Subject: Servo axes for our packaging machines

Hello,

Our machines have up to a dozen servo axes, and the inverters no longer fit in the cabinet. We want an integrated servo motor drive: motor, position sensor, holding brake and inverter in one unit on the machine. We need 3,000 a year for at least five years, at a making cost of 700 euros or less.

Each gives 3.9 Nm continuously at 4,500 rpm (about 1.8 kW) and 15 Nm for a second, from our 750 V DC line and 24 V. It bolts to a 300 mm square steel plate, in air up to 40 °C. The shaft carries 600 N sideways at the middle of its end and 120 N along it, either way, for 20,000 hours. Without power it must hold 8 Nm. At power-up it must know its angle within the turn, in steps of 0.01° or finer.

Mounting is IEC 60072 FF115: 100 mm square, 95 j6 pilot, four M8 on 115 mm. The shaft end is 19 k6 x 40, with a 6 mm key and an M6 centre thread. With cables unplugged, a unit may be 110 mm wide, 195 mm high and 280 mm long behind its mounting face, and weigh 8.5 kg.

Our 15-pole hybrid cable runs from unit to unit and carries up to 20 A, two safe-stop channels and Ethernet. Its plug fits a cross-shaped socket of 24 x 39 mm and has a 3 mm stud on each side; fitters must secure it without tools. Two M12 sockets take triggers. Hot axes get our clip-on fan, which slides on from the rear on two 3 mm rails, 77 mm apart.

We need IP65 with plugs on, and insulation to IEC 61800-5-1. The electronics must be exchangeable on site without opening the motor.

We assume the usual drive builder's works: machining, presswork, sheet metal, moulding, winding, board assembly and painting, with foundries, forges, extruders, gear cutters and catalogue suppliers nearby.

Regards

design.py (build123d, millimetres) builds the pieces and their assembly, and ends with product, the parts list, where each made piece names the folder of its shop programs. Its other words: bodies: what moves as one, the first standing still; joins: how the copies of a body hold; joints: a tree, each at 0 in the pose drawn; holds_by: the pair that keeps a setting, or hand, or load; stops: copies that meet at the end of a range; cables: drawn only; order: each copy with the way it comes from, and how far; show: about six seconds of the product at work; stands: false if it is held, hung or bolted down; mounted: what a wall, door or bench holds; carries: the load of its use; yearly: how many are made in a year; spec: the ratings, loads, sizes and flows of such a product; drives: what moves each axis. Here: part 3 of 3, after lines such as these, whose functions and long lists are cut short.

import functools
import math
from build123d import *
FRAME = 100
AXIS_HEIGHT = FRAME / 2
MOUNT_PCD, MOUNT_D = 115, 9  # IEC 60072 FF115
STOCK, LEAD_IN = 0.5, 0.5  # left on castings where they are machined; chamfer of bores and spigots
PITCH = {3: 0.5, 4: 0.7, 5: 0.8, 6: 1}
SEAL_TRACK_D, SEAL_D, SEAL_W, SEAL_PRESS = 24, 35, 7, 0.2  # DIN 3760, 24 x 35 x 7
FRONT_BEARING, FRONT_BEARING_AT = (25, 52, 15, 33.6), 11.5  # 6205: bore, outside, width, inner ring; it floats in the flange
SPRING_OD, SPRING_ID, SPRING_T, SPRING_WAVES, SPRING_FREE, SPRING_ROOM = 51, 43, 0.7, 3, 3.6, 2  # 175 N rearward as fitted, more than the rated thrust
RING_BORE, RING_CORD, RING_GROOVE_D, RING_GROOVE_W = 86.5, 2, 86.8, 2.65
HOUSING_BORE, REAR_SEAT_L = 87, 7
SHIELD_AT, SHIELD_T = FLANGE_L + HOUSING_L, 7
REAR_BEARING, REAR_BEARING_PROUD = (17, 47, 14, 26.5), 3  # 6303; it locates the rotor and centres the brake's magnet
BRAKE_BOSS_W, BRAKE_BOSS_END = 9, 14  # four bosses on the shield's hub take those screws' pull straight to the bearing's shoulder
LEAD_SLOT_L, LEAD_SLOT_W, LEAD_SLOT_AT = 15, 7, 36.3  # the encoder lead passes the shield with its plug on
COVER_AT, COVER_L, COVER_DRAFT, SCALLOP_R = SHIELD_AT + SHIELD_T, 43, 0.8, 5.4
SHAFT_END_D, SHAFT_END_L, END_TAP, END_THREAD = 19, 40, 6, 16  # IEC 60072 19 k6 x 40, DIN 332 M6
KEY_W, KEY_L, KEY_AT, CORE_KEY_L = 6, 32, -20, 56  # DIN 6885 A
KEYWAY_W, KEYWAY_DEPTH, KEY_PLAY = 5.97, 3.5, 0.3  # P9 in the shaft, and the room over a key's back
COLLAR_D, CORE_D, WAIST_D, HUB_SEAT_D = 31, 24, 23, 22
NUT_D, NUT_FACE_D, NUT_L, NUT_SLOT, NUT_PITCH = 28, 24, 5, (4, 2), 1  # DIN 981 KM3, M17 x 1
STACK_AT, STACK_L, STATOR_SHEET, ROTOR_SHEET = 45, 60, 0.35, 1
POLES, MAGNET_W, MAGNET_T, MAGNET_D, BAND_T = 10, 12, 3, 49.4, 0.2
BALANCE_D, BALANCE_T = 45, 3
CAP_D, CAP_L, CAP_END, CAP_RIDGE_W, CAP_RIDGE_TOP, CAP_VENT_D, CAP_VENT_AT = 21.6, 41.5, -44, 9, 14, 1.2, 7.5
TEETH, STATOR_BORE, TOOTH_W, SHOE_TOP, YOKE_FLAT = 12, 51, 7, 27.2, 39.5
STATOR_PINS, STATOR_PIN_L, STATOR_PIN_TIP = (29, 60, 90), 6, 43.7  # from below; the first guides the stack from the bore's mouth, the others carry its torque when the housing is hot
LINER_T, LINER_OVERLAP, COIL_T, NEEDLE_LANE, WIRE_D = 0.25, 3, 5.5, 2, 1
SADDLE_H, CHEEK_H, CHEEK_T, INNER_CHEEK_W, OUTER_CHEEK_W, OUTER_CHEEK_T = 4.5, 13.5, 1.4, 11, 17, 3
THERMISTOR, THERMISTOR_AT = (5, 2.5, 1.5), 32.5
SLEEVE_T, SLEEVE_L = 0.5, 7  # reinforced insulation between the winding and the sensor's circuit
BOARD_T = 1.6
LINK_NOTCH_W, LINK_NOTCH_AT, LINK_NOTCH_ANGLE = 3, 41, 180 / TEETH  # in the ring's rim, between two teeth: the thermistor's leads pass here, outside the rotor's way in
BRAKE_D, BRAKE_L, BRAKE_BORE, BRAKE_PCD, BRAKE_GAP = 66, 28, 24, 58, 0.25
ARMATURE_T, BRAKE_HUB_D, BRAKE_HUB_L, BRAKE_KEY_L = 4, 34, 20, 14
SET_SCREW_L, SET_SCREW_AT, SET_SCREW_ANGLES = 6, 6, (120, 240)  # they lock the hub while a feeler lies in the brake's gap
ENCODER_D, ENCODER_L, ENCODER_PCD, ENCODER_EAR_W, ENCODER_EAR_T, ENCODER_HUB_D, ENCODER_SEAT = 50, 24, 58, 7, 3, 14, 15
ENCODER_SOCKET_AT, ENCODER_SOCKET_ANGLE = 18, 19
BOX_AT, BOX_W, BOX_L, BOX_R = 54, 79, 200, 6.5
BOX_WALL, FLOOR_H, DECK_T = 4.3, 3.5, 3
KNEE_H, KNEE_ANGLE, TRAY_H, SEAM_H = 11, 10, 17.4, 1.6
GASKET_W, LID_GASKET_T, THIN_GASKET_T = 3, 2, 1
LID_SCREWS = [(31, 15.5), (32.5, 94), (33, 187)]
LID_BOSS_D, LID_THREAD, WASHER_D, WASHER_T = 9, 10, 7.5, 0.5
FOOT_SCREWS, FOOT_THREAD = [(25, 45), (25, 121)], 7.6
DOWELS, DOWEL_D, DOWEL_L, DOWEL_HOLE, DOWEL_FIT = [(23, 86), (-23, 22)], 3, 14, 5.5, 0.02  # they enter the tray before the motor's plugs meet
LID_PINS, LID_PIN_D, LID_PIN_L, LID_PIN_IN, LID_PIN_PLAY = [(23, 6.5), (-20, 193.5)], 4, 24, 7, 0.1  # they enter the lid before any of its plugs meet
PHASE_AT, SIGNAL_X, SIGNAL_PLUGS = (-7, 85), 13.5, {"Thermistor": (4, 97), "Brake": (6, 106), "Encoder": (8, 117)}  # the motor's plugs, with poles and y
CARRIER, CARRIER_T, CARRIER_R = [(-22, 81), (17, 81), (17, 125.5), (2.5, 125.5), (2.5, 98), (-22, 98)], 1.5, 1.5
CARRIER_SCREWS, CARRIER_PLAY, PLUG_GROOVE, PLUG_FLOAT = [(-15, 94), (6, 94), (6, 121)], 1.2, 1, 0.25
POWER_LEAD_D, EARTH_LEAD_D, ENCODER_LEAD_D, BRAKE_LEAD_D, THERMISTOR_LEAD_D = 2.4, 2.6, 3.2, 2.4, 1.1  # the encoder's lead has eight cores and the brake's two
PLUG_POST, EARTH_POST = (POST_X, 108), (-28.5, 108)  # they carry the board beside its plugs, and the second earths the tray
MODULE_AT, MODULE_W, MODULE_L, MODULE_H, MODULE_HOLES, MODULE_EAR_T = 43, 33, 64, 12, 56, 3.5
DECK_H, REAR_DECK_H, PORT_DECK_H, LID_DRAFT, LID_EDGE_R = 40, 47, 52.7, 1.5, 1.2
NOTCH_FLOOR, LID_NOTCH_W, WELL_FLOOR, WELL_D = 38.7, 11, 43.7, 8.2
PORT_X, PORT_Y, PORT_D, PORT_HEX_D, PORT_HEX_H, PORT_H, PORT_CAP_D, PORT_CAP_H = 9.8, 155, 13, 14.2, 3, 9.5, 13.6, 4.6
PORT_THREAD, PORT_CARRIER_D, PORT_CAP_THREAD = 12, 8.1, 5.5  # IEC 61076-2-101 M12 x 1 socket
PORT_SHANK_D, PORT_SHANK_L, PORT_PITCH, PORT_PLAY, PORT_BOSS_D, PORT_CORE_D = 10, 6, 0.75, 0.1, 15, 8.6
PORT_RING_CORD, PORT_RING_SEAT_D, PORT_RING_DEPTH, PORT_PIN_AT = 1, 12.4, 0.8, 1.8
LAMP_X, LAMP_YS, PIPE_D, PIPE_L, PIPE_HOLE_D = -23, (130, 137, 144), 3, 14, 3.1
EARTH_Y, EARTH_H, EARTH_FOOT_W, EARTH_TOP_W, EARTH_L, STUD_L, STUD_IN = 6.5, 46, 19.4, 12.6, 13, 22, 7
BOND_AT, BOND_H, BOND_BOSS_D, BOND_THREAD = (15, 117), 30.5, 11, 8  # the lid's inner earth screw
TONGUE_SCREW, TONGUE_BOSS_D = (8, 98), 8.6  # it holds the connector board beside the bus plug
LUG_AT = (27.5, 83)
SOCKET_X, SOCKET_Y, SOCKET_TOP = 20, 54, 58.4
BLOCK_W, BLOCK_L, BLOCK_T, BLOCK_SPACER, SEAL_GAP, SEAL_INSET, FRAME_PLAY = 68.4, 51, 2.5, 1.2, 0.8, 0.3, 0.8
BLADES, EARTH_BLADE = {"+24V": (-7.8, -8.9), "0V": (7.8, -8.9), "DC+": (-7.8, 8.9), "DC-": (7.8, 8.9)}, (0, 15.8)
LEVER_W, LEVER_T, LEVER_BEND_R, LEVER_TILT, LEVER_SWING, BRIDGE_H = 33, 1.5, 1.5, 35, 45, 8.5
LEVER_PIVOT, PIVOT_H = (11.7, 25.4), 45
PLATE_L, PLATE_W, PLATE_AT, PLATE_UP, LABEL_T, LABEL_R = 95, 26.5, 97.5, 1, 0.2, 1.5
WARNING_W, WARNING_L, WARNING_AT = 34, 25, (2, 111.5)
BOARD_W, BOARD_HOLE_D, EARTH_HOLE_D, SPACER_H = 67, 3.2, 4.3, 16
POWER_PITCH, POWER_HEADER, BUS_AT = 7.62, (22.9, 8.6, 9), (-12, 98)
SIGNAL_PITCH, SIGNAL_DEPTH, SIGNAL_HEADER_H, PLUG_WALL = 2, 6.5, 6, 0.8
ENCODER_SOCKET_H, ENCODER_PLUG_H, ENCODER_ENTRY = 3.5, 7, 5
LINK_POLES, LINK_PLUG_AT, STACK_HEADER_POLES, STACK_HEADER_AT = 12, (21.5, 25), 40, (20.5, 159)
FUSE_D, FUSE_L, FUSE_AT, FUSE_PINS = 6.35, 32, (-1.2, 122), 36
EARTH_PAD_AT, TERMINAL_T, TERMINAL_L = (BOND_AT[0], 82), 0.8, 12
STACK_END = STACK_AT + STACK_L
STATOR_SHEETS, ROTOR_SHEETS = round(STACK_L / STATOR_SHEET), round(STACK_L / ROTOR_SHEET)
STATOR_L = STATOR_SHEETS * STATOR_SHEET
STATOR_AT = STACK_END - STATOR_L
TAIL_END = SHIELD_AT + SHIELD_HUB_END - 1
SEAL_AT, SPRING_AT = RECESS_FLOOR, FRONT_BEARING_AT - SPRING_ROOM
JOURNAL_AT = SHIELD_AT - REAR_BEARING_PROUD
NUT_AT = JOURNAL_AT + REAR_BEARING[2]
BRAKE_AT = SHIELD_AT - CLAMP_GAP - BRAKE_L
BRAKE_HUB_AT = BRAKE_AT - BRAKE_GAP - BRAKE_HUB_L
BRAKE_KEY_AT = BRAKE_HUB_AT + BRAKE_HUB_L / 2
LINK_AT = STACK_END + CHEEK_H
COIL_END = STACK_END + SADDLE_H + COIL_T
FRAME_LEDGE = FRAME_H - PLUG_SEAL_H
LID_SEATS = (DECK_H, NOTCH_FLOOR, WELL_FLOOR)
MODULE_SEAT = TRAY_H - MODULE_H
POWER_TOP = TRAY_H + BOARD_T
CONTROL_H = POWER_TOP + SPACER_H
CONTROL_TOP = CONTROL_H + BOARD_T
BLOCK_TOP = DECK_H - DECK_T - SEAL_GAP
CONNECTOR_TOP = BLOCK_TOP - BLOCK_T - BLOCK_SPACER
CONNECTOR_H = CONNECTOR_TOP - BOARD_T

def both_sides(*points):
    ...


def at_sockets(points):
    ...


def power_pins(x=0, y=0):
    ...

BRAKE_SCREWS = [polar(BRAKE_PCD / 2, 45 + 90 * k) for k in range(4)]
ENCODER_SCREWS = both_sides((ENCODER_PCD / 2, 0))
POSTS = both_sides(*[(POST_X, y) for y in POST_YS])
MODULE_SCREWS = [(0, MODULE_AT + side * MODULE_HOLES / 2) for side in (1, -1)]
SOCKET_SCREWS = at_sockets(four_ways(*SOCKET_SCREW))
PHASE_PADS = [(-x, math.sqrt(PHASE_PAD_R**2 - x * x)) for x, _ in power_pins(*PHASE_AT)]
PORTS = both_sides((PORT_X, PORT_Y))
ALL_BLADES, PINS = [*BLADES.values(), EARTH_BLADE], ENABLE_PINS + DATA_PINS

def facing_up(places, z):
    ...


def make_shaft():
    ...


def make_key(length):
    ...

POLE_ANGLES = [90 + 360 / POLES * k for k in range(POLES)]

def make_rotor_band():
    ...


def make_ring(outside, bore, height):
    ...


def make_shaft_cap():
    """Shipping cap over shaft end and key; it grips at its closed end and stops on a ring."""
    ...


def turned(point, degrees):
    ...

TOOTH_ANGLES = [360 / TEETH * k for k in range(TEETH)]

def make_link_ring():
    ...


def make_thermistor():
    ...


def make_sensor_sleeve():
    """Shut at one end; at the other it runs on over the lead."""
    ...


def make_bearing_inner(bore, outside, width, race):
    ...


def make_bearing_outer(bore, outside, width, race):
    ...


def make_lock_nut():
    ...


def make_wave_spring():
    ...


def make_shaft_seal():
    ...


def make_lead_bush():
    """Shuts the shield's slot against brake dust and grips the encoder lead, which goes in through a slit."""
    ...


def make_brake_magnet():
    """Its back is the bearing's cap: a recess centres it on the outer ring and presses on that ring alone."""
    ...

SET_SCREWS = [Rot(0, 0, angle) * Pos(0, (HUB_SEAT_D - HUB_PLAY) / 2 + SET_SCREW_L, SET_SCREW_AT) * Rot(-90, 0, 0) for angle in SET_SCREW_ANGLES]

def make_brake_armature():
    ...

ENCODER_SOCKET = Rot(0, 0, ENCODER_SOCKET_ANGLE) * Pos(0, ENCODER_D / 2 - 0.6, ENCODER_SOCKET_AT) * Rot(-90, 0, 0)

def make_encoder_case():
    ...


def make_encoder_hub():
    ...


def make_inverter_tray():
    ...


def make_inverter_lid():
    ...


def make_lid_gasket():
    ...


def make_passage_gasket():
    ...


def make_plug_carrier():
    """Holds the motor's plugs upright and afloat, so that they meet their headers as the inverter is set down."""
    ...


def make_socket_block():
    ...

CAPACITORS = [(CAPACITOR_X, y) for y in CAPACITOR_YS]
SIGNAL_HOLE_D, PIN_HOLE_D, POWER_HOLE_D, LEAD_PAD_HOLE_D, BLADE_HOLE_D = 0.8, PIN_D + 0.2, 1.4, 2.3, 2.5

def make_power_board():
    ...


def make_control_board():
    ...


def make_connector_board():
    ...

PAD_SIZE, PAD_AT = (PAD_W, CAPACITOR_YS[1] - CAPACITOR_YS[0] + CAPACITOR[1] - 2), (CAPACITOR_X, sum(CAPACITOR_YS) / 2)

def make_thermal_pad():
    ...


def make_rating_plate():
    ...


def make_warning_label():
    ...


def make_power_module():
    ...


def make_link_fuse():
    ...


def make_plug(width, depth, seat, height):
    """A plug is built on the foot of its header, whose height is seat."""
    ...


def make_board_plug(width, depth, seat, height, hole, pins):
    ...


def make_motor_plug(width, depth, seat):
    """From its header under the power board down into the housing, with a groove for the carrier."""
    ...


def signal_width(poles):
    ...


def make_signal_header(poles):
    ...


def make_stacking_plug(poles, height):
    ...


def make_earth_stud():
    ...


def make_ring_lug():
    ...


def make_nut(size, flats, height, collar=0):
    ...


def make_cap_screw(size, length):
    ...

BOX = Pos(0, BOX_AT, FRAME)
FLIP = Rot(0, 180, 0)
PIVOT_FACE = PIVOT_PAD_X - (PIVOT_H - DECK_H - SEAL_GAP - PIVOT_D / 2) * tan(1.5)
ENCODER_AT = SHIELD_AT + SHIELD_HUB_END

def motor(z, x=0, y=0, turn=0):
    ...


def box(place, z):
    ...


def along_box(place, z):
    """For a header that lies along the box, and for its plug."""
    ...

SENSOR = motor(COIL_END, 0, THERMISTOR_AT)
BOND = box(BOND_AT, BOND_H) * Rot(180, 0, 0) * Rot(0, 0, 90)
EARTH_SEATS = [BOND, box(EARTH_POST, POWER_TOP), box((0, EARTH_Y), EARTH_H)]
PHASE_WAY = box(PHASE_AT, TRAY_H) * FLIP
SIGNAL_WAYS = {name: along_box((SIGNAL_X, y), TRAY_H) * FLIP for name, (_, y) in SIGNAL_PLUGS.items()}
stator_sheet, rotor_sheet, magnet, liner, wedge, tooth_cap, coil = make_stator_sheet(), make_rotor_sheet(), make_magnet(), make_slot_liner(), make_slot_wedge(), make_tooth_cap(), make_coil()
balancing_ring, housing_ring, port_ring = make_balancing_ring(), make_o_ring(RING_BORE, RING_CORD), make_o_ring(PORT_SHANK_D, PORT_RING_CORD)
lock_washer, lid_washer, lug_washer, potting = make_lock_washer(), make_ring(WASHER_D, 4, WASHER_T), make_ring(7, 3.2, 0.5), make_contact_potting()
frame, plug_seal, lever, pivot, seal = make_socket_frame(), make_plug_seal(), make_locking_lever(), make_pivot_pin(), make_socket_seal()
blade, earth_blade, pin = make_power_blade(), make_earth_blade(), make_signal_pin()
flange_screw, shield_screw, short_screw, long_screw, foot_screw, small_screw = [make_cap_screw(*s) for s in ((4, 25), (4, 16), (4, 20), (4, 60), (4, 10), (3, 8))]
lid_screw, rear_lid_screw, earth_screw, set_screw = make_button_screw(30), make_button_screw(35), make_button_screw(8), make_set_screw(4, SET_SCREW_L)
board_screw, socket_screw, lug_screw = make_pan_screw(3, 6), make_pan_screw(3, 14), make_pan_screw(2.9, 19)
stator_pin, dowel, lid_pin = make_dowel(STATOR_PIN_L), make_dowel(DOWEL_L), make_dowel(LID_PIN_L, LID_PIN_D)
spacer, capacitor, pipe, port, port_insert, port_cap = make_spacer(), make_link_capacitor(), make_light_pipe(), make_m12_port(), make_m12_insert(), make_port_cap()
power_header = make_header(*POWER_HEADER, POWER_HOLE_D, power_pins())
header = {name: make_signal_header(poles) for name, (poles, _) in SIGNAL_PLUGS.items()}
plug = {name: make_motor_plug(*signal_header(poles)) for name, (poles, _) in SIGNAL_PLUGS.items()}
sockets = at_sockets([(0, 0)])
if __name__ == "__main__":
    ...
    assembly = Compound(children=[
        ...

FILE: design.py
        *[motor(STATOR_AT - LINER_OVERLAP, turn=a) * liner for a in TOOTH_ANGLES],  # Slot liner
        *[motor(STATOR_AT, turn=a) * wedge for a in TOOTH_ANGLES],  # Slot wedge
        *[motor(z, turn=a) * way * tooth_cap for z, way in ((STACK_END, Pos()), (STATOR_AT, FLIP)) for a in TOOTH_ANGLES],  # Tooth cap
        *[motor(STATOR_AT + STATOR_L / 2, turn=a) * coil for a in TOOTH_ANGLES],  # Coil
        motor(LINK_AT) * make_link_ring(),  # Link ring-1
        SENSOR * make_sensor_sleeve(),  # Sensor sleeve-1
        SENSOR * Pos(0, 0, SLEEVE_T) * make_thermistor(),  # Thermistor-1
        motor(0) * make_shaft(),  # Shaft-1
        motor(KEY_AT, 0, SHAFT_END_D / 2 - KEYWAY_DEPTH) * make_key(KEY_L),  # Shaft key-1
        motor(STACK_AT + STACK_L / 2, 0, CORE_D / 2 - KEYWAY_DEPTH) * make_key(CORE_KEY_L),  # Core key-1
        motor(BRAKE_KEY_AT, 0, HUB_SEAT_D / 2 - KEYWAY_DEPTH) * make_key(BRAKE_KEY_L),  # Brake key-1
        motor(CAP_END) * make_shaft_cap(),  # Shaft cap-1
        *[motor(STACK_AT + k * ROTOR_SHEET) * rotor_sheet for k in range(ROTOR_SHEETS)],  # Rotor sheet
        *[motor(z) * balancing_ring for z in (STACK_AT - BALANCE_T, STACK_END)],  # Balancing ring
        *[motor(STACK_AT, turn=a) * magnet for a in POLE_ANGLES],  # Magnet
        motor(STACK_AT) * make_rotor_band(),  # Rotor band-1
        motor(FRONT_BEARING_AT) * make_bearing_outer(*FRONT_BEARING),  # Front bearing outer ring-1
        motor(FRONT_BEARING_AT) * make_bearing_inner(*FRONT_BEARING),  # Front bearing inner ring-1
        motor(JOURNAL_AT) * make_bearing_outer(*REAR_BEARING),  # Rear bearing outer ring-1
        motor(JOURNAL_AT) * make_bearing_inner(*REAR_BEARING),  # Rear bearing inner ring-1
        motor(NUT_AT) * make_lock_nut(),  # Lock nut-1
        motor(SPRING_AT) * make_wave_spring(),  # Wave spring-1
        motor(SEAL_AT) * make_shaft_seal(),  # Shaft seal-1
        motor(SHIELD_AT, turn=ENCODER_SOCKET_ANGLE) * Pos(0, LEAD_SLOT_AT) * make_lead_bush(),  # Lead bush-1
        motor(BRAKE_AT) * make_brake_magnet(),  # Brake magnet-1
        motor(BRAKE_HUB_AT) * make_brake_armature(),  # Brake armature-1
        *[motor(BRAKE_HUB_AT) * place * set_screw for place in SET_SCREWS],  # Set screw
        *[motor(SHIELD_AT + BRAKE_BOSS_END, *p) * short_screw for p in BRAKE_SCREWS],  # Brake screw
        motor(ENCODER_AT) * make_encoder_case(),  # Encoder case-1
        motor(TAIL_END) * make_encoder_hub(),  # Encoder hub-1
        motor(TAIL_END + ENCODER_SEAT) * make_cap_screw(5, 35),  # Taper screw-1
        *[motor(ENCODER_AT + ENCODER_EAR_T, *p) * small_screw for p in ENCODER_SCREWS],  # Encoder screw
        motor(ENCODER_AT) * ENCODER_SOCKET * make_plug(signal_width(8), SIGNAL_DEPTH, ENCODER_SOCKET_H, ENCODER_PLUG_H),  # Encoder end plug-1
        Location((FRAME / 2, PLATE_AT, AXIS_HEIGHT + PLATE_UP), (0, 90, 0)) * make_rating_plate(),  # Rating plate-1
        BOX * make_plug_carrier(),  # Plug carrier-1
        *[box(p, CARRIER_T) * board_screw for p in CARRIER_SCREWS],  # Carrier screw
        PHASE_WAY * make_motor_plug(*POWER_HEADER),  # Phase plug-1
        SIGNAL_WAYS["Thermistor"] * plug["Thermistor"],  # Thermistor plug-1
        SIGNAL_WAYS["Brake"] * plug["Brake"],  # Brake plug-1
        SIGNAL_WAYS["Encoder"] * plug["Encoder"],  # Encoder plug-1
        BOX * make_inverter_tray(),  # Inverter tray-1
        BOX * make_passage_gasket(),  # Passage gasket-1
        *[box(p, -DOWEL_HOLE) * dowel for p in DOWELS],  # Dowel
        *[box(p, TRAY_H - LID_PIN_IN) * lid_pin for p in LID_PINS],  # Lid pin
        *[box(p, FLOOR_H) * foot_screw for p in both_sides(*FOOT_SCREWS)],  # Tray screw
        box(PAD_AT, FLOOR_H) * make_thermal_pad(),  # Thermal pad-1
        box((0, MODULE_AT), MODULE_SEAT) * make_power_module(),  # Power module-1
        *[box(p, MODULE_SEAT + MODULE_EAR_T) * small_screw for p in MODULE_SCREWS],  # Module screw
        box((0, 0), TRAY_H) * make_power_board(),  # Power board-1
        *[box(p, TRAY_H) * capacitor for p in CAPACITORS],  # Link capacitor
        box(FUSE_AT, POWER_TOP) * make_link_fuse(),  # Link fuse-1
        *[place * power_header for place in (box(BUS_AT, POWER_TOP), PHASE_WAY)],  # Power header
        SIGNAL_WAYS["Thermistor"] * header["Thermistor"],  # Thermistor header-1
        SIGNAL_WAYS["Brake"] * header["Brake"],  # Brake header-1
        SIGNAL_WAYS["Encoder"] * header["Encoder"],  # Encoder header-1
        box(BUS_AT, POWER_TOP) * make_board_plug(*POWER_HEADER, CONNECTOR_H - POWER_TOP, POWER_HOLE_D, power_pins()),  # Bus plug-1

        along_box(LINK_PLUG_AT, POWER_TOP) * make_signal_header(LINK_POLES),  # Link header-1
        along_box(LINK_PLUG_AT, POWER_TOP) * make_stacking_plug(LINK_POLES, CONNECTOR_H - POWER_TOP),  # Link plug-1
        along_box(STACK_HEADER_AT, POWER_TOP) * make_signal_header(STACK_HEADER_POLES),  # Stacking header-1
        along_box(STACK_HEADER_AT, POWER_TOP) * make_stacking_plug(STACK_HEADER_POLES, SPACER_H),  # Stacking plug-1
        *[box(p, POWER_TOP) * spacer for p in POSTS[4:]],  # Spacer
        *[box(p, z) * board_screw for places, z in (([*POSTS[:4], PLUG_POST], POWER_TOP), (POSTS[4:], CONTROL_TOP)) for p in places],  # Board screw
        box((0, 0), CONTROL_H) * make_control_board(),  # Control board-1
        box((0, 0), TRAY_H + (SEAM_H - LID_GASKET_T) / 2) * make_lid_gasket(),  # Lid gasket-1
        BOX * make_inverter_lid(),  # Inverter lid-1
        *[box(p, z) * lid_washer for place, z in zip(LID_SCREWS, LID_SEATS) for p in both_sides(place)],  # Lid screw seal
        *[box(p, z + WASHER_T) * lid_screw for place, z in zip(LID_SCREWS[:2], LID_SEATS) for p in both_sides(place)],  # Lid screw
        *[box(p, WELL_FLOOR + WASHER_T) * rear_lid_screw for p in both_sides(LID_SCREWS[2])],  # Rear lid screw
        *[box(p, DECK_H) * frame for p in sockets],  # Socket frame
        *[box(p, DECK_H + FRAME_LEDGE) * plug_seal for p in sockets],  # Plug seal
        *[box(p, PIVOT_H) * Rot(LEVER_TILT - 90, 0, 0) * Pos(0, -LEVER_PIVOT[0], -LEVER_PIVOT[1]) * lever for p in sockets],  # Locking lever
        *[box(p, PIVOT_H) * Rot(0, side * 90, 0) * Pos(0, 0, PIVOT_FACE) * pivot for p in sockets for side in (1, -1)],  # Pivot pin
        box((0, SOCKET_Y), BLOCK_TOP) * make_socket_block(),  # Socket block-1
        *[box(p, z + (SEAL_GAP - THIN_GASKET_T) / 2) * seal for z in (BLOCK_TOP, DECK_H) for p in sockets],  # Socket seal
        *[box(p, CONNECTOR_TOP) * potting for p in sockets],  # Contact potting
        *[box(p, BLOCK_TOP) * blade for p in at_sockets(BLADES.values())],  # Power blade
        *[box(p, BLOCK_TOP) * earth_blade for p in at_sockets([EARTH_BLADE])],  # Earth blade
        *[box(p, BLOCK_TOP) * pin for p in at_sockets(PINS)],  # Signal pin
        box((0, 0), CONNECTOR_H) * make_connector_board(),  # Connector board-1
        *[box(p, CONNECTOR_H) * FLIP * socket_screw for p in SOCKET_SCREWS],  # Socket screw
        box(TONGUE_SCREW, CONNECTOR_H) * FLIP * board_screw,  # Tongue screw-1
        *[box(p, REAR_DECK_H) * lug_washer for p in both_sides(LUG_AT)],  # Sealing washer
        *[box(p, REAR_DECK_H + 0.5) * lug_screw for p in both_sides(LUG_AT)],  # Lug screw
        *[box(p, CONTROL_TOP) * port_insert for p in PORTS],  # M12 insert
        *[box(p, PORT_DECK_H) * port for p in PORTS],  # M12 port
        *[box(p, PORT_DECK_H - PORT_RING_DEPTH / 2) * port_ring for p in PORTS],  # Port ring
        *[box(p, PORT_DECK_H + PORT_H) * port_cap for p in PORTS],  # Port cap
        *[box((LAMP_X, y), PORT_DECK_H) * pipe for y in LAMP_YS],  # Light pipe
        box((0, EARTH_Y), EARTH_H - STUD_IN) * make_earth_stud(),  # Earth stud-1
        *[place * lock_washer for place in EARTH_SEATS],  # Lock washer
        box((0, EARTH_Y), EARTH_H + WASHER_T) * make_ring(9, 4.3, 0.8),  # Earth washer-1
        box((0, EARTH_Y), EARTH_H + WASHER_T + 0.8) * make_nut(4, 7, 3.2, 1.8),  # Earth nut-1
        BOND * Pos(0, 0, WASHER_T) * make_ring_lug(),  # Ring lug-1
        *[place * Pos(0, 0, WASHER_T + lug) * earth_screw for place, lug in zip(EARTH_SEATS, (TERMINAL_T, 0))],  # Earth screw
        box(WARNING_AT, REAR_DECK_H) * make_warning_label(),  # Warning label-1
    ])


def copies(name, count, first=1):
    return [f"{name}-{k}" for k in range(first, first + count)]


def made(material, finish, **more):
    return {"material": material, "finish": finish, **more}


def bought(name, finish=None, material=None, grams=None, **more):
    return {"bought": name, **{k: v for k, v in (("finish", finish), ("material", material), ("grams", grams)) if v}, **more}


def thread(male, d, pitch, mouth, length):
    """A bought piece's thread, along -z of its mouth."""
    return {"male": male, "d": d, "pitch": pitch, "from": list(mouth.position), "to": list((mouth * Pos(0, 0, -length)).position)}


def put(names, way, travel, **more):
    return {"put": [names] if isinstance(names, str) else names, "from": way, "travel": travel, **more}


def one_by_one(names, way, travel):
    return [put(name, way, travel) for name in names]


def group(name, first, *steps):
    return {"group": name, "steps": [{"put": [first]}, *steps]}


def in_motor(x, y, z):
    return [-x, z, AXIS_HEIGHT + y]


def in_box(x, y, z):
    return [x, BOX_AT + y, FRAME + z]


def lead(d, finish, *stations):
    return {"d": d, "finish": finish, "through": [["frame", place, way] for place, way in stations]}


def radial(degrees):
    x, y = turned((0, 1), degrees)
    return [-x, 0, y]


FRONT, REAR, UP, DOWN, RIGHT, LEFT = [0, -1, 0], [0, 1, 0], [0, 0, 1], [0, 0, -1], [1, 0, 0], [-1, 0, 0]
BLACK, DIE_CAST, BRAKE, ENCODER = "#1c1a1a paint", "aluminium A380", "permanent-magnet holding brake 9 Nm 24 V 18 W", "inductive absolute encoder 19 bit EnDat 5 V"
MADE = {
    "Motor housing": made("aluminium 6063-T6", BLACK),
    "Front flange": made(DIE_CAST, "aluminium"),
    "Rear shield": made(DIE_CAST, BLACK),
    "Encoder cover": made(DIE_CAST, BLACK),
    "Shaft": made("steel C45", "steel"),
    "Stator sheet": made("electrical steel M270-35A", "steel"),  # the strip is sold with a bonding varnish on both faces, which insulates each sheet
    "Rotor sheet": made("steel DC01", "steel"),  # pole sheet with bonding varnish
    "Balancing ring": made("aluminium 6061-T6", "aluminium"),
    "Tooth cap": made("PBT-GF30 V0", "#e8e2d0 plastic"),
    "Link ring": made("FR4", "green"),
    "Shaft cap": made("LDPE", "#2b2b2b plastic", flexible=True),
    "Inverter tray": made(DIE_CAST, BLACK),
    "Inverter lid": made(DIE_CAST, BLACK),
    "Lid gasket": made("silicone", "black rubber"),
    "Passage gasket": made("silicone", "black rubber"),
    "Lead bush": made("silicone", "black rubber"),
    "Plug carrier": made("stainless steel 304", "stainless steel"),
    "Thermal pad": made("silicone", "#7f9fc8 rubber"),  # a soft, ceramic-filled gap pad
    "Socket frame": made(DIE_CAST, BLACK),
    "Socket block": made("PA6-GF30 V0", "#4a4c56 plastic"),
    "Socket seal": made("silicone", "black rubber"),
    "Plug seal": made("silicone", "black rubber"),
    "Power blade": made("brass C260", "silver"),
    "Earth blade": made("brass C260", "silver"),
    "Locking lever": made("stainless steel 304", "#7b7975 stainless steel"),
    "Pivot pin": made("stainless steel 304", "stainless steel"),
    "Power board": made("FR4", "green"),
    "Control board": made("FR4", "green"),
    "Connector board": made("FR4", "green"),
    "Rating plate": made("PET", "#c4c5c5 plastic"),
    "Warning label": made("PET", "#c9a23c plastic"),
}
# The lock nut, every screw in the motor, and the inverter's inner ones but for the two earth screws, have a patch of thread-locker; it isn't listed as a join
BOUGHT = {
    "Housing ring": bought(f"ORING {RING_BORE}x{RING_CORD}", material="rubber FKM"),
    "Flange screw": bought("ISO4762 M4x25", "zinc steel"),
    "Shield screw": bought("ISO4762 M4x16", "blackened steel"),
    "Upper cover screw": bought("ISO4762 M4x60", "blackened steel"),
    "Lower cover screw": bought("ISO4762 M4x20", "blackened steel"),
    "Slot liner": bought("aramid paper slot liner 0.25 mm, class F", "#efe6c8 plastic", "PET", 1.1),
    "Slot wedge": bought("glass fibre slot wedge 3 mm, class F", "#c8c078 plastic", "glass fibre", 0.5),
    "Coil": bought("enamelled copper winding wire 0.9 mm class F, 48 turns", "copper", "copper", 45),
    "Stator pin": bought(f"ISO2338 {DOWEL_D}x{STATOR_PIN_L}"),
    "Thermistor": bought("PT1000 winding temperature sensor with double-insulated lead", "#d8c060 plastic", "PBT-GF30", 0.05),
    "Sensor sleeve": bought("varnished glass insulating sleeve 0.5 mm, class F, 7 kV", "#b5523b plastic", "glass fibre", 0.07),
    "Shaft key": bought(f"parallel key DIN 6885 A 6x6x{KEY_L}", "steel", "steel C45", 8.7),
    "Brake key": bought(f"parallel key DIN 6885 A 6x6x{BRAKE_KEY_L}", "steel", "steel C45", 3.6),
    "Core key": bought(f"parallel key DIN 6885 A 6x6x{CORE_KEY_L}", "steel", "steel C45", 15.5),
    "Magnet": bought(f"NdFeB N38SH rotor magnet {STACK_L} x {MAGNET_W} x {MAGNET_T}, nickel plated", "nickel", "NdFeB", 15),
    "Rotor band": bought("glass fibre banding tape, epoxy prepreg 0.2 mm", "#c8c078 plastic", "glass fibre", 4),
    "Front bearing outer ring": bought("BEARING 6205"),
    "Front bearing inner ring": bought("BEARING 6205"),
    "Rear bearing outer ring": bought("BEARING 6303"),
    "Rear bearing inner ring": bought("BEARING 6303"),
    "Lock nut": bought("bearing lock nut DIN 981 KM3, M17 x 1", "blackened steel", "steel C45", 13, threads=[thread(False, REAR_BEARING[0], NUT_PITCH, Pos(0, 0, NUT_L), NUT_L)]),
    "Wave spring": bought(f"wave spring washer {SPRING_ID} x {SPRING_OD} x {SPRING_T}, free height {SPRING_FREE}, for a 6205", "blackened steel", "spring steel", 3.3, flexible=True),
    "Shaft seal": bought(f"radial shaft seal DIN 3760 AS {SEAL_TRACK_D}x{SEAL_D}x{SEAL_W} FKM", "black rubber", "rubber FKM", 6),
    "Brake magnet": bought(BRAKE, "zinc steel", "mild steel S235", 480, threads=[thread(False, 4, PITCH[4], mouth, 8) for mouth in facing_up(BRAKE_SCREWS, BRAKE_L)]),
    "Brake armature": bought(BRAKE, "blackened steel", "mild steel S235", 160, threads=[thread(False, 4, PITCH[4], mouth, SET_SCREW_L) for mouth in SET_SCREWS]),
    "Set screw": bought(f"ISO4026 M4x{SET_SCREW_L}"),
    "Brake screw": bought("ISO4762 M4x20"),
    "Encoder case": bought(ENCODER, "aluminium", "aluminium 6061-T6", 90),
    "Encoder hub": bought(ENCODER, "stainless steel", "stainless steel 303", 22),
    "Taper screw": bought("ISO4762 M5x35"),
    "Encoder screw": bought("ISO4762 M3x8"),
    "Encoder end plug": bought("keyed plug 8-pole 2 mm 3 A with latch", "white plastic", "PA6-GF30 V0", 0.6),
    "Carrier screw": bought("ISO7045 M3x6"),
    "Phase plug": bought("keyed blind-mate panel plug 3-pole 7.62 mm 1000 V 20 A", "#4c9a50 plastic", "PA6-GF30 V0", 5),
    **{f"{name} plug": bought(f"keyed blind-mate panel plug {poles}-pole 2 mm 3 A", "white plastic", "PA6-GF30 V0", poles / 5) for name, (poles, _) in SIGNAL_PLUGS.items()},
    **{f"{name} header": bought(f"board header {poles}-pole 2 mm 3 A", "white plastic", "PA6-GF30 V0", poles / 20) for name, (poles, _) in SIGNAL_PLUGS.items()},
    "Dowel": bought(f"ISO2338 {DOWEL_D}x{DOWEL_L}"),
    "Lid pin": bought(f"ISO2338 {LID_PIN_D}x{LID_PIN_L}"),
    "Tray screw": bought("ISO4762 M4x10"),
    # A plastic case on an insulated copper base, set on thermal paste; reinforced insulation parts its signal pins from its power pins
    "Power module": bought("IGBT power module 1200 V 25 A with isolated gate drivers and current sensing, 22 W loss", "#e6e2d6 plastic", "copper", 75),
    "Module screw": bought("ISO4762 M3x8"),
    "Link capacitor": bought("film capacitor 2 uF 1000 V, low profile", "#b03028 plastic", "PP", 13),
    "Link fuse": bought("ceramic fuse 6.3 x 32, 10 A 1000 V DC, with leads and insulating sleeve", "white plastic", "ceramic", 3),
    "Power header": bought("board header 3-pole 7.62 mm 1000 V 20 A", "#4c9a50 plastic", "PA6-GF30 V0", 2),
    "Bus plug": bought("board-to-board plug 3-pole 7.62 mm 1000 V 20 A, 12 mm stack", "#4c9a50 plastic", "PA6-GF30 V0", 4),
    "Link header": bought(f"board header {LINK_POLES}-pole 2 mm 3 A", "black plastic", "PBT-GF30 V0", 0.6),
    "Link plug": bought(f"board-to-board plug {LINK_POLES}-pole 2 mm 3 A, 12 mm stack", "black plastic", "PBT-GF30 V0", 1.2),
    "Stacking header": bought(f"board header {STACK_HEADER_POLES}-pole 2 mm 3 A", "black plastic", "PBT-GF30 V0", 2),
    "Stacking plug": bought(f"board-to-board plug {STACK_HEADER_POLES}-pole 2 mm 3 A, {SPACER_H} mm stack", "black plastic", "PBT-GF30 V0", 5),
    "Spacer": bought(f"hexagon spacer M3x{SPACER_H} male-female", "brass", "brass C360", 3.4, threads=[thread(True, 3, PITCH[3], Pos(), 6), thread(False, 3, PITCH[3], Pos(0, 0, SPACER_H), 8)]),
    "Board screw": bought("ISO7045 M3x6"),
    "Tongue screw": bought("ISO7045 M3x6"),
    "Lid screw seal": bought("self-retaining sealing washer M4, polyamide", "black plastic", "PA6", 0.02),
    "Lid screw": bought("ISO7380 M4x30", "stainless steel"),
    "Rear lid screw": bought("ISO7380 M4x35", "stainless steel"),
    "Signal pin": bought("contact pin 1 mm, gold plated", "gold", "brass C360", 0.16),
    "Contact potting": bought("epoxy potting compound, flame-retardant", "black plastic", "epoxy", 1.3),
    "Socket screw": bought("ISO7045 M3x14"),
    "Sealing washer": bought("NYLON M3"),
    "Lug screw": bought("TAPPING 2.9x19", "stainless steel"),
    "M12 insert": bought("M12 socket insert 4-pole with sealing lip, for soldering to a board", "black plastic", "PA6-GF30 V0", 2),
    "M12 port": bought("M12 socket shell IP67, M10 x 0.75 for front mounting", "nickel", "brass C360", 4,
                       threads=[thread(True, PORT_SHANK_D, PORT_PITCH, Pos(), PORT_SHANK_L), thread(False, PORT_THREAD, 1, Pos(0, 0, PORT_H), PORT_H - PORT_HEX_H)]),
    "Port ring": bought(f"ORING {PORT_SHANK_D}x{PORT_RING_CORD}", material="rubber NBR"),
    "Port cap": bought("screw cap M12x1 IP67", "black plastic", "PA6", 0.8, threads=[thread(True, PORT_THREAD, 1, Pos(), PORT_CAP_THREAD)]),
    "Light pipe": bought(f"light pipe {PIPE_D} x {PIPE_L} with collar", "#3a4038 plastic", "PC", 0.15),
    "Earth stud": bought(f"stud M4x{STUD_L} with hexagon tip", "zinc steel", "bolt steel 23MnB4", 2, threads=[thread(True, 4, PITCH[4], Pos(0, 0, STUD_L - 4), STUD_L - 4)]),
    "Earth washer": bought("ISO7089 M4", "zinc steel"),
    "Earth nut": bought("ISO10511 M4", "zinc steel"),
    "Ring lug": bought("ring terminal M4 for 2.5 mm2", "tin", "copper", 0.8),
    "Lock washer": bought("serrated lock washer DIN 6798 A 4.3", "zinc steel", "spring steel", 0.12),
    "Earth screw": bought("ISO7380 M4x8"),
}

STATOR, CORE, MAGNETS = copies("Stator sheet", STATOR_SHEETS), copies("Rotor sheet", ROTOR_SHEETS), copies("Magnet", POLES)
LINERS, WEDGES, COILS = copies("Slot liner", TEETH), copies("Slot wedge", TEETH), copies("Coil", TEETH)
REAR_CAPS, FRONT_CAPS = copies("Tooth cap", TEETH), copies("Tooth cap", TEETH, TEETH + 1)
SOCKET_BLADES = [[*copies("Power blade", len(BLADES), 1 + k * len(BLADES)), f"Earth blade-{k + 1}"] for k in (0, 1)]
SOCKET_PINS = [copies("Signal pin", len(PINS), 1 + k * len(PINS)) for k in (0, 1)]
CONTACTS = sum(SOCKET_BLADES + SOCKET_PINS, [])
MOTOR_PLUGS, MOTOR_HEADERS = ([f"{name} {kind}-1" for name in SIGNAL_PLUGS] for kind in ("plug", "header"))
UNDER_POWER_BOARD = ["Power module-1", *copies("Link capacitor", 2), "Power header-2", *MOTOR_HEADERS]
ON_POWER_BOARD = ["Power header-1", "Link fuse-1", "Link header-1", "Stacking header-1"]
PLUGGED = [*zip(MOTOR_PLUGS, MOTOR_HEADERS), ("Phase plug-1", "Power header-2"), ("Bus plug-1", "Power header-1"), ("Link plug-1", "Link header-1"), ("Stacking plug-1", "Stacking header-1"),
           ("Encoder end plug-1", "Encoder case-1")]
FRONT_RINGS, REAR_RINGS = ([f"{end} bearing {ring} ring-1" for ring in ("outer", "inner")] for end in ("Front", "Rear"))

JOINS = [
    *[[a, b, "glue"] for stack in (STATOR, CORE) for a, b in zip(stack, stack[1:])],
    *[[name, "Motor housing-1", "press"] for name in (*STATOR, *copies("Stator pin", len(STATOR_PINS)), *copies("Dowel", 2))],
    *[[liner, name, "glue"] for liner, wedge in zip(LINERS, WEDGES) for name in (STATOR[0], wedge)],  # the wound stator is dipped in resin, which bonds each liner to every sheet
    *[[cap, sheet, "glue"] for caps, sheet in ((REAR_CAPS, STATOR[-1]), (FRONT_CAPS, STATOR[0])) for cap in caps],
    *[[coil, cap, "glue"] for coil, cap in zip(COILS, REAR_CAPS)],
    *[[coil, "Link ring-1", "solder"] for coil in COILS],
    *[[name, "Sensor sleeve-1", "glue"] for name in ("Thermistor-1", COILS[0])],
    *[[name, "Shaft-1", "press"] for name in (*CORE, *copies("Balancing ring", 2), "Shaft key-1", "Core key-1", "Brake key-1", "Shaft cap-1", FRONT_RINGS[1], REAR_RINGS[1])],
    *[[ring, sheet, "glue"] for ring, sheet in zip(copies("Balancing ring", 2), (CORE[0], CORE[-1]))],
    *[[magnet, name, "glue"] for magnet in MAGNETS for name in (CORE[0], "Rotor band-1")],  # each magnet is glued to every sheet
    ["Shaft seal-1", "Front flange-1", "press"],
    ["Lead bush-1", "Rear shield-1", "press"],
    *[[pin, "Inverter tray-1", "press"] for pin in copies("Lid pin", 2)],
    ["Rating plate-1", "Motor housing-1", "glue"],
    # The gaskets and the pad are self-adhesive
    *[[name, "Inverter tray-1", "glue"] for name in ("Thermal pad-1", "Passage gasket-1")],
    *[[name, "Inverter lid-1", "glue"] for name in ("Lid gasket-1", "Warning label-1", *copies("Light pipe", len(LAMP_YS)))],
    *[[name, "Power board-1", "solder"] for name in UNDER_POWER_BOARD + ON_POWER_BOARD],
    *[[name, "Control board-1", "solder"] for name in ("Stacking plug-1", *copies("M12 insert", 2))],
    *[[name, "Connector board-1", "solder"] for name in ("Bus plug-1", "Link plug-1", *CONTACTS)],
    *[[blade, "Socket block-1", "press"] for blades in SOCKET_BLADES for blade in blades],
    *[[f"Contact potting-{k + 1}", name, "glue"] for k in (0, 1) for name in ("Socket block-1", *SOCKET_BLADES[k], *SOCKET_PINS[k])],
    *[[plug, header, "press"] for plug, header in PLUGGED],  # held by their contacts' springs, which aren't drawn
    *[[f"Pivot pin-{k + 1}", f"Socket frame-{k // 2 + 1}", "press"] for k in range(4)],
    *[[f"Plug seal-{k}", f"Socket frame-{k}", "glue"] for k in (1, 2)],
]

ORDER = [
    group("sensor", "Sensor sleeve-1", put("Thermistor-1", RIGHT, SLEEVE_L)),
    group("stator", STATOR[0], *one_by_one(STATOR[1:], REAR, 2), put(LINERS, REAR, STACK_L + 2 * LINER_OVERLAP), put(REAR_CAPS, REAR, 6), put(FRONT_CAPS, FRONT, 6),
          {"put": COILS, "in_place": "wound"}, put(WEDGES, FRONT, STACK_L + CHEEK_H + 5), put("@sensor", REAR, 8), put("Link ring-1", REAR, 6)),
    group("housing", "Motor housing-1", put(copies("Stator pin", len(STATOR_PINS)), DOWN, 10), put("@stator", FRONT, STACK_END + 5)),
    group("shield", "Rear shield-1", put("Housing ring-2", FRONT, 12), put("Housing ring-3", REAR, 20)),
    group("rotor", "Shaft-1", put("Balancing ring-1", REAR, TAIL_END - STACK_AT + 5), put("Core key-1", UP, 10), *one_by_one([*CORE, "Balancing ring-2"], REAR, TAIL_END - STACK_AT + 5),
          *[put(magnet, radial(angle - 90), 10) for angle, magnet in zip(POLE_ANGLES, MAGNETS)], {"put": ["Rotor band-1"], "in_place": "wound"},
          put("Brake key-1", UP, 10), put("Brake armature-1", REAR, 70), put("Brake magnet-1", REAR, 50), put(REAR_RINGS, REAR, 25), put("Lock nut-1", REAR, 12),
          put("@shield", REAR, 30), put(copies("Brake screw", 4), REAR, 30),
          # The brake's gap is set here, in the open, against the clamped bearing
          *[put(f"Set screw-{k + 1}", radial(angle), 15) for k, angle in enumerate(SET_SCREW_ANGLES)]),
    {"put": ["@rotor"]},  # it stands on the shaft's tail, on an anvil that reaches through the shield's eye
    put("@housing", FRONT, SHIELD_AT + SHAFT_END_L + 5),  # a guide on the shaft's end keeps the magnets off the stator
    put(copies("Shield screw", 4), REAR, 30),
    put(FRONT_RINGS, FRONT, 70),  # pressed by its inner ring; the force runs down the shaft into the anvil, and through no balls
    group("front end", "Front flange-1", put("Wave spring-1", REAR, 25), put("Housing ring-1", REAR, 12)),
    put("@front end", FRONT, 70),
    put(copies("Flange screw", 8), FRONT, 35),
    put("Lead bush-1", REAR, 20),
    put(["Encoder case-1", "Encoder hub-1"], REAR, 20),
    put(["Taper screw-1", *copies("Encoder screw", 2)], REAR, 50),
    put("Encoder end plug-1", radial(ENCODER_SOCKET_ANGLE), 6),
    put("Encoder cover-1", REAR, 40),
    put(copies("Upper cover screw", 2) + copies("Lower cover screw", 2), REAR, 65),
    group("motor plugs", "Plug carrier-1", put("Phase plug-1", FRONT, 12), put(MOTOR_PLUGS, RIGHT, 10)),
    put("@motor plugs", UP, 5),
    put(copies("Carrier screw", len(CARRIER_SCREWS)) + copies("Dowel", 2), UP, 25),
    group("power stage", "Power board-1", put(UNDER_POWER_BOARD, DOWN, 6), put(ON_POWER_BOARD, UP, 6)),
    group("controller", "Control board-1", put(copies("M12 insert", 2), UP, 6), put("Stacking plug-1", DOWN, 6)),
    # The inverter is built and tested on its own; it plugs on to the motor, and its lid plugs on to it
    group("inverter", "Inverter tray-1", put("Passage gasket-1", DOWN, 5), put(["Thermal pad-1", *copies("Lid pin", 2)], UP, 20), put("@power stage", UP, 35), put(copies("Module screw", 2), UP, 25),
          put([*copies("Board screw", 5), *copies("Spacer", 4), "Lock washer-2"], UP, 25), put("Earth screw-2", UP, 25), put("@controller", UP, 10), put(copies("Board screw", 4, 6), UP, 15)),
    put("@inverter", UP, 25),
    put(copies("Tray screw", 4), UP, 45),
    *[group(f"latch {k}", f"Socket frame-{k}", put(f"Plug seal-{k}", UP, 5), put(f"Locking lever-{k}", UP, 20), put(f"Pivot pin-{2 * k - 1}", RIGHT, 8), put(f"Pivot pin-{2 * k}", LEFT, 8),
            put(f"Socket seal-{k + 2}", DOWN, 5)) for k in (1, 2)],
    group("sockets", "Socket block-1", put(CONTACTS, UP, 32), put("Connector board-1", DOWN, 8), {"put": copies("Contact potting", 2), "in_place": "poured"},
          put(["Bus plug-1", "Link plug-1"], DOWN, 8), put(copies("Socket seal", 2), UP, 25)),
    group("lid", "Inverter lid-1", put("@latch 1", UP, 15), put("@latch 2", UP, 15), put("@sockets", DOWN, 45), put([*copies("Socket screw", 8), "Tongue screw-1"], DOWN, 35),
          put(copies("Sealing washer", 2), UP, 15), put(copies("Lug screw", 2), UP, 25), put("Lock washer-1", DOWN, 20), put("Ring lug-1", DOWN, 20), put("Earth screw-1", DOWN, 25),
          put([*copies("Light pipe", len(LAMP_YS)), "Earth stud-1"], UP, 25), *one_by_one(["Lock washer-3", "Earth washer-1", "Earth nut-1"], UP, 20), put("Lid gasket-1", DOWN, 5)),
    put("@lid", UP, 50),
    put(copies("Lid screw seal", 6), UP, 15),
    put(copies("Lid screw", 4) + copies("Rear lid screw", 2), UP, 45),
    *[group(f"port {k}", f"M12 port-{k}", put(f"Port ring-{k}", DOWN, 10)) for k in (1, 2)],
    *one_by_one(["@port 1", "@port 2"], UP, 20),
    put("Shaft seal-1", FRONT, 55),
    put("Shaft key-1", UP, 10),
    put("Shaft cap-1", FRONT, 45),
    put([*copies("Port cap", 2), "Warning label-1"], UP, 20),
    put("Rating plate-1", RIGHT, 5),
]

# Rails, all from the cabinet through the hybrid socket and looped on to the second one:
#   DC bus 750 V, 20 A for the whole line; this unit takes 3 A, and 10 A for a second: connector board, bus plug, 10 A fuse, power module.
#   24 V, 1.2 A: link plug, power board, stacking plug, then a 3 A fuse and a suppressor on the control board.
#   From it, by three step-down converters: 15 V 0.1 A for the gate drivers, 5 V 0.4 A for the encoder and the third converter, 3.3 V 0.4 A for the logic.
# Motor, 5.5 A at stall and 15 A peak: power module, phase plug, leads of 1.5 mm2, link ring.
# Brake, 24 V 0.75 A: a switch in its plus on the control board, one for each stop channel in its minus on the power board; brake plug and lead.
# Thermistor: analogue input of the control board, through its own plug and two leads. With the module's sensor it lowers the current so that the inverter stays under 85 C.
# Encoder: the control board's line drivers, through the encoder plug and lead.
# Stop: two enable channels from the hybrid socket, through the link plug, to the optocouplers that feed the gate drivers; either one also closes the brake.
# Earth: from the earth blades by a lead of 2.5 mm2 to the lid, which carries the earth stud, and through the bus plug to the tray, whose bare foot earths the motor.
# Triggers: each M12 port gives 24 V on pin 1 and 0 V on pin 3, and its pin 4 feeds one optocoupler of the control board (IEC 60947-5-2); the network branch is left out
PLUG_FOOT, WALL_RUN = -CARRIER_T, HOUSING_BORE / 2 - 6


def into_motor_plug(x, y):
    return in_box(x, y, PLUG_FOOT), UP


def phase_lead(colour, pad):
    x, y, bend = -pad[0], PHASE_AT[1], 4 * POWER_LEAD_D
    return lead(POWER_LEAD_D, colour, (in_motor(*pad, LINK_AT + BOARD_T), REAR), (in_motor(*pad, BOX_AT + y - bend), REAR), (in_box(x, y, pad[1] + bend - AXIS_HEIGHT), UP), into_motor_plug(x, y))


def signal_lead(name, d, colour, *stations):
    return lead(d, colour, *stations, into_motor_plug(SIGNAL_X, SIGNAL_PLUGS[name][1]))


def round_axis(radius, degrees, z, aside=0):
    return in_motor(*turned((aside, radius), degrees), z)


def thermistor_lead(aside):
    """Outward between two tooth caps, through the link ring's notch and along the wall, clear of the rotor's way in, the phase leads and the brake's armature."""
    z, bend = COIL_END + SLEEVE_T + THERMISTOR[2] / 2, 4 * THERMISTOR_LEAD_D
    return lead(THERMISTOR_LEAD_D, "white rubber", *[(in_motor(-x, THERMISTOR_AT + aside, z), RIGHT) for x in (THERMISTOR[0] / 2, THERMISTOR[0])],
                (round_axis(LINK_NOTCH_AT + LEAD_IN - bend, LINK_NOTCH_ANGLE, z, aside), radial(LINK_NOTCH_ANGLE)), (round_axis(LINK_NOTCH_AT + LEAD_IN, LINK_NOTCH_ANGLE, z + bend, aside), REAR),
                (in_motor(aside - SIGNAL_X, WALL_RUN + 1, BRAKE_HUB_AT), REAR), into_motor_plug(SIGNAL_X - aside, SIGNAL_PLUGS["Thermistor"][1]))


CABLES = [
    *[phase_lead(colour, pad) for colour, pad in zip(("grey rubber", "black rubber", "brown rubber"), PHASE_PADS)],
    signal_lead("Encoder", ENCODER_LEAD_D, "black rubber", (round_axis(ENCODER_D / 2 + ENCODER_ENTRY - 0.6, ENCODER_SOCKET_ANGLE, ENCODER_AT + ENCODER_SOCKET_AT - SIGNAL_DEPTH / 2), FRONT),
                *[(round_axis(LEAD_SLOT_AT, ENCODER_SOCKET_ANGLE, z), FRONT) for z in (COVER_AT, SHIELD_AT - 5)]),
    # A quarter turn round the magnet, so that its plug can be drawn out through the passage while the rotor goes in
    signal_lead("Brake", BRAKE_LEAD_D, "red rubber", (round_axis(BRAKE_D / 2, -90, BRAKE_AT + 10), radial(-35)), (round_axis(WALL_RUN, -50, BRAKE_AT + 8), radial(40)),
                (round_axis(WALL_RUN, 0, BRAKE_AT), [4, -1, 0])),
    *[thermistor_lead(side * (THERMISTOR_LEAD_D / 2 + 0.05)) for side in (1, -1)],
    lead(EARTH_LEAD_D, "green rubber", (in_box(*EARTH_PAD_AT, CONNECTOR_H), DOWN), (in_box(EARTH_PAD_AT[0], EARTH_PAD_AT[1] + 8, CONNECTOR_H - 8), REAR),
         (in_box(BOND_AT[0], BOND_AT[1] - TERMINAL_L, BOND_H - WASHER_T - TERMINAL_T - 0.9), REAR)),
]

product = {
    "name": "Integrated servo motor drive, 100 mm flange",
    "yearly": 3000,
    "pieces": {**{name: {"folder": name.lower().replace(" ", "_"), **piece} for name, piece in MADE.items()}, **BOUGHT},
    "bodies": {
        "frame": ["Motor housing-1"],
        "rotor": ["Shaft-1", "Shaft key-1", "Core key-1", "Brake key-1", "Shaft cap-1", *CORE, "Balancing ring-1", "Balancing ring-2", *MAGNETS, "Rotor band-1", "Front bearing inner ring-1",
                  "Rear bearing inner ring-1", "Lock nut-1", "Brake armature-1", *copies("Set screw", 2), "Encoder hub-1", "Taper screw-1"],
        "right lever": ["Locking lever-1"],
        "left lever": ["Locking lever-2"],
    },
    "joins": JOINS,
    "joints": [
        {"name": "shaft", "type": "hinge", "on": "frame", "moves": "rotor", "at": in_motor(0, 0, FRONT_BEARING_AT + FRONT_BEARING[2] / 2), "axis": REAR},
        # A lever falls open unless its hooks sit on a plug's studs; the plugs belong to the cables, which are left out
        *[{"name": f"{side} lever", "type": "hinge", "on": "frame", "moves": f"{side} lever", "at": in_box(x, SOCKET_Y, PIVOT_H), "axis": LEFT, "range": [0, LEVER_SWING], "holds_by": "hand"}
          for side, x in (("right", SOCKET_X), ("left", -SOCKET_X))],
    ],
    # Open, a lever's bridge rests on the front deck; closed, the horn of its outer arm meets the lid's cheek
    "stops": [{"joint": f"{side} lever", "at": angle, "between": [f"Locking lever-{k}", "Inverter lid-1"]} for k, side in ((1, "right"), (2, "left")) for angle in (0, LEVER_SWING)],
    "drives": [{"joint": "shaft", "by": [COILS[0], MAGNETS[0]], "rated": 3.9, "peak": 15, "speed": 27000, "brake": True}],  # all twelve coils act on all ten magnets
    "cables": CABLES,
    "order": ORDER,
    "show": [
        {"move": {"right lever": LEVER_SWING, "left lever": LEVER_SWING}, "seconds": 1},
        {"move": {"shaft": 90}, "seconds": 0.6},
        {"move": {"shaft": -90}, "seconds": 0.8},
        {"move": {"shaft": 1080}, "seconds": 2.6, "steady": True},
        {"move": {"right lever": 0, "left lever": 0}, "seconds": 1},
    ],
    "stands": False,
    "mounted": ["Front flange-1"],
    "carries": [{"on": ["Shaft-1"], "newtons": 600}],
    "spec": {
        "grams": 6800,
        "size": [FRAME, BOX_AT + BOX_L - CAP_END, FRAME + PORT_DECK_H + PORT_H + PORT_CAP_H],
        "mates": [["Front flange-1", f"PCD {MOUNT_PCD}"], ["Shaft-1", f"M{END_TAP}"]],
        "loads": [{"on": "Shaft-1", "newtons": 600, "way": DOWN, "at": in_motor(0, 0, KEY_AT)},
                  *[{"on": "Shaft-1", "newtons": 120, "way": way, "at": in_motor(0, 0, -SHAFT_END_L)} for way in (REAR, FRONT)]],
        "volts": 750,
        "watts": 1800,
        "ip": 65,  # with a plug or a blanking cover on each hybrid socket
    },
}
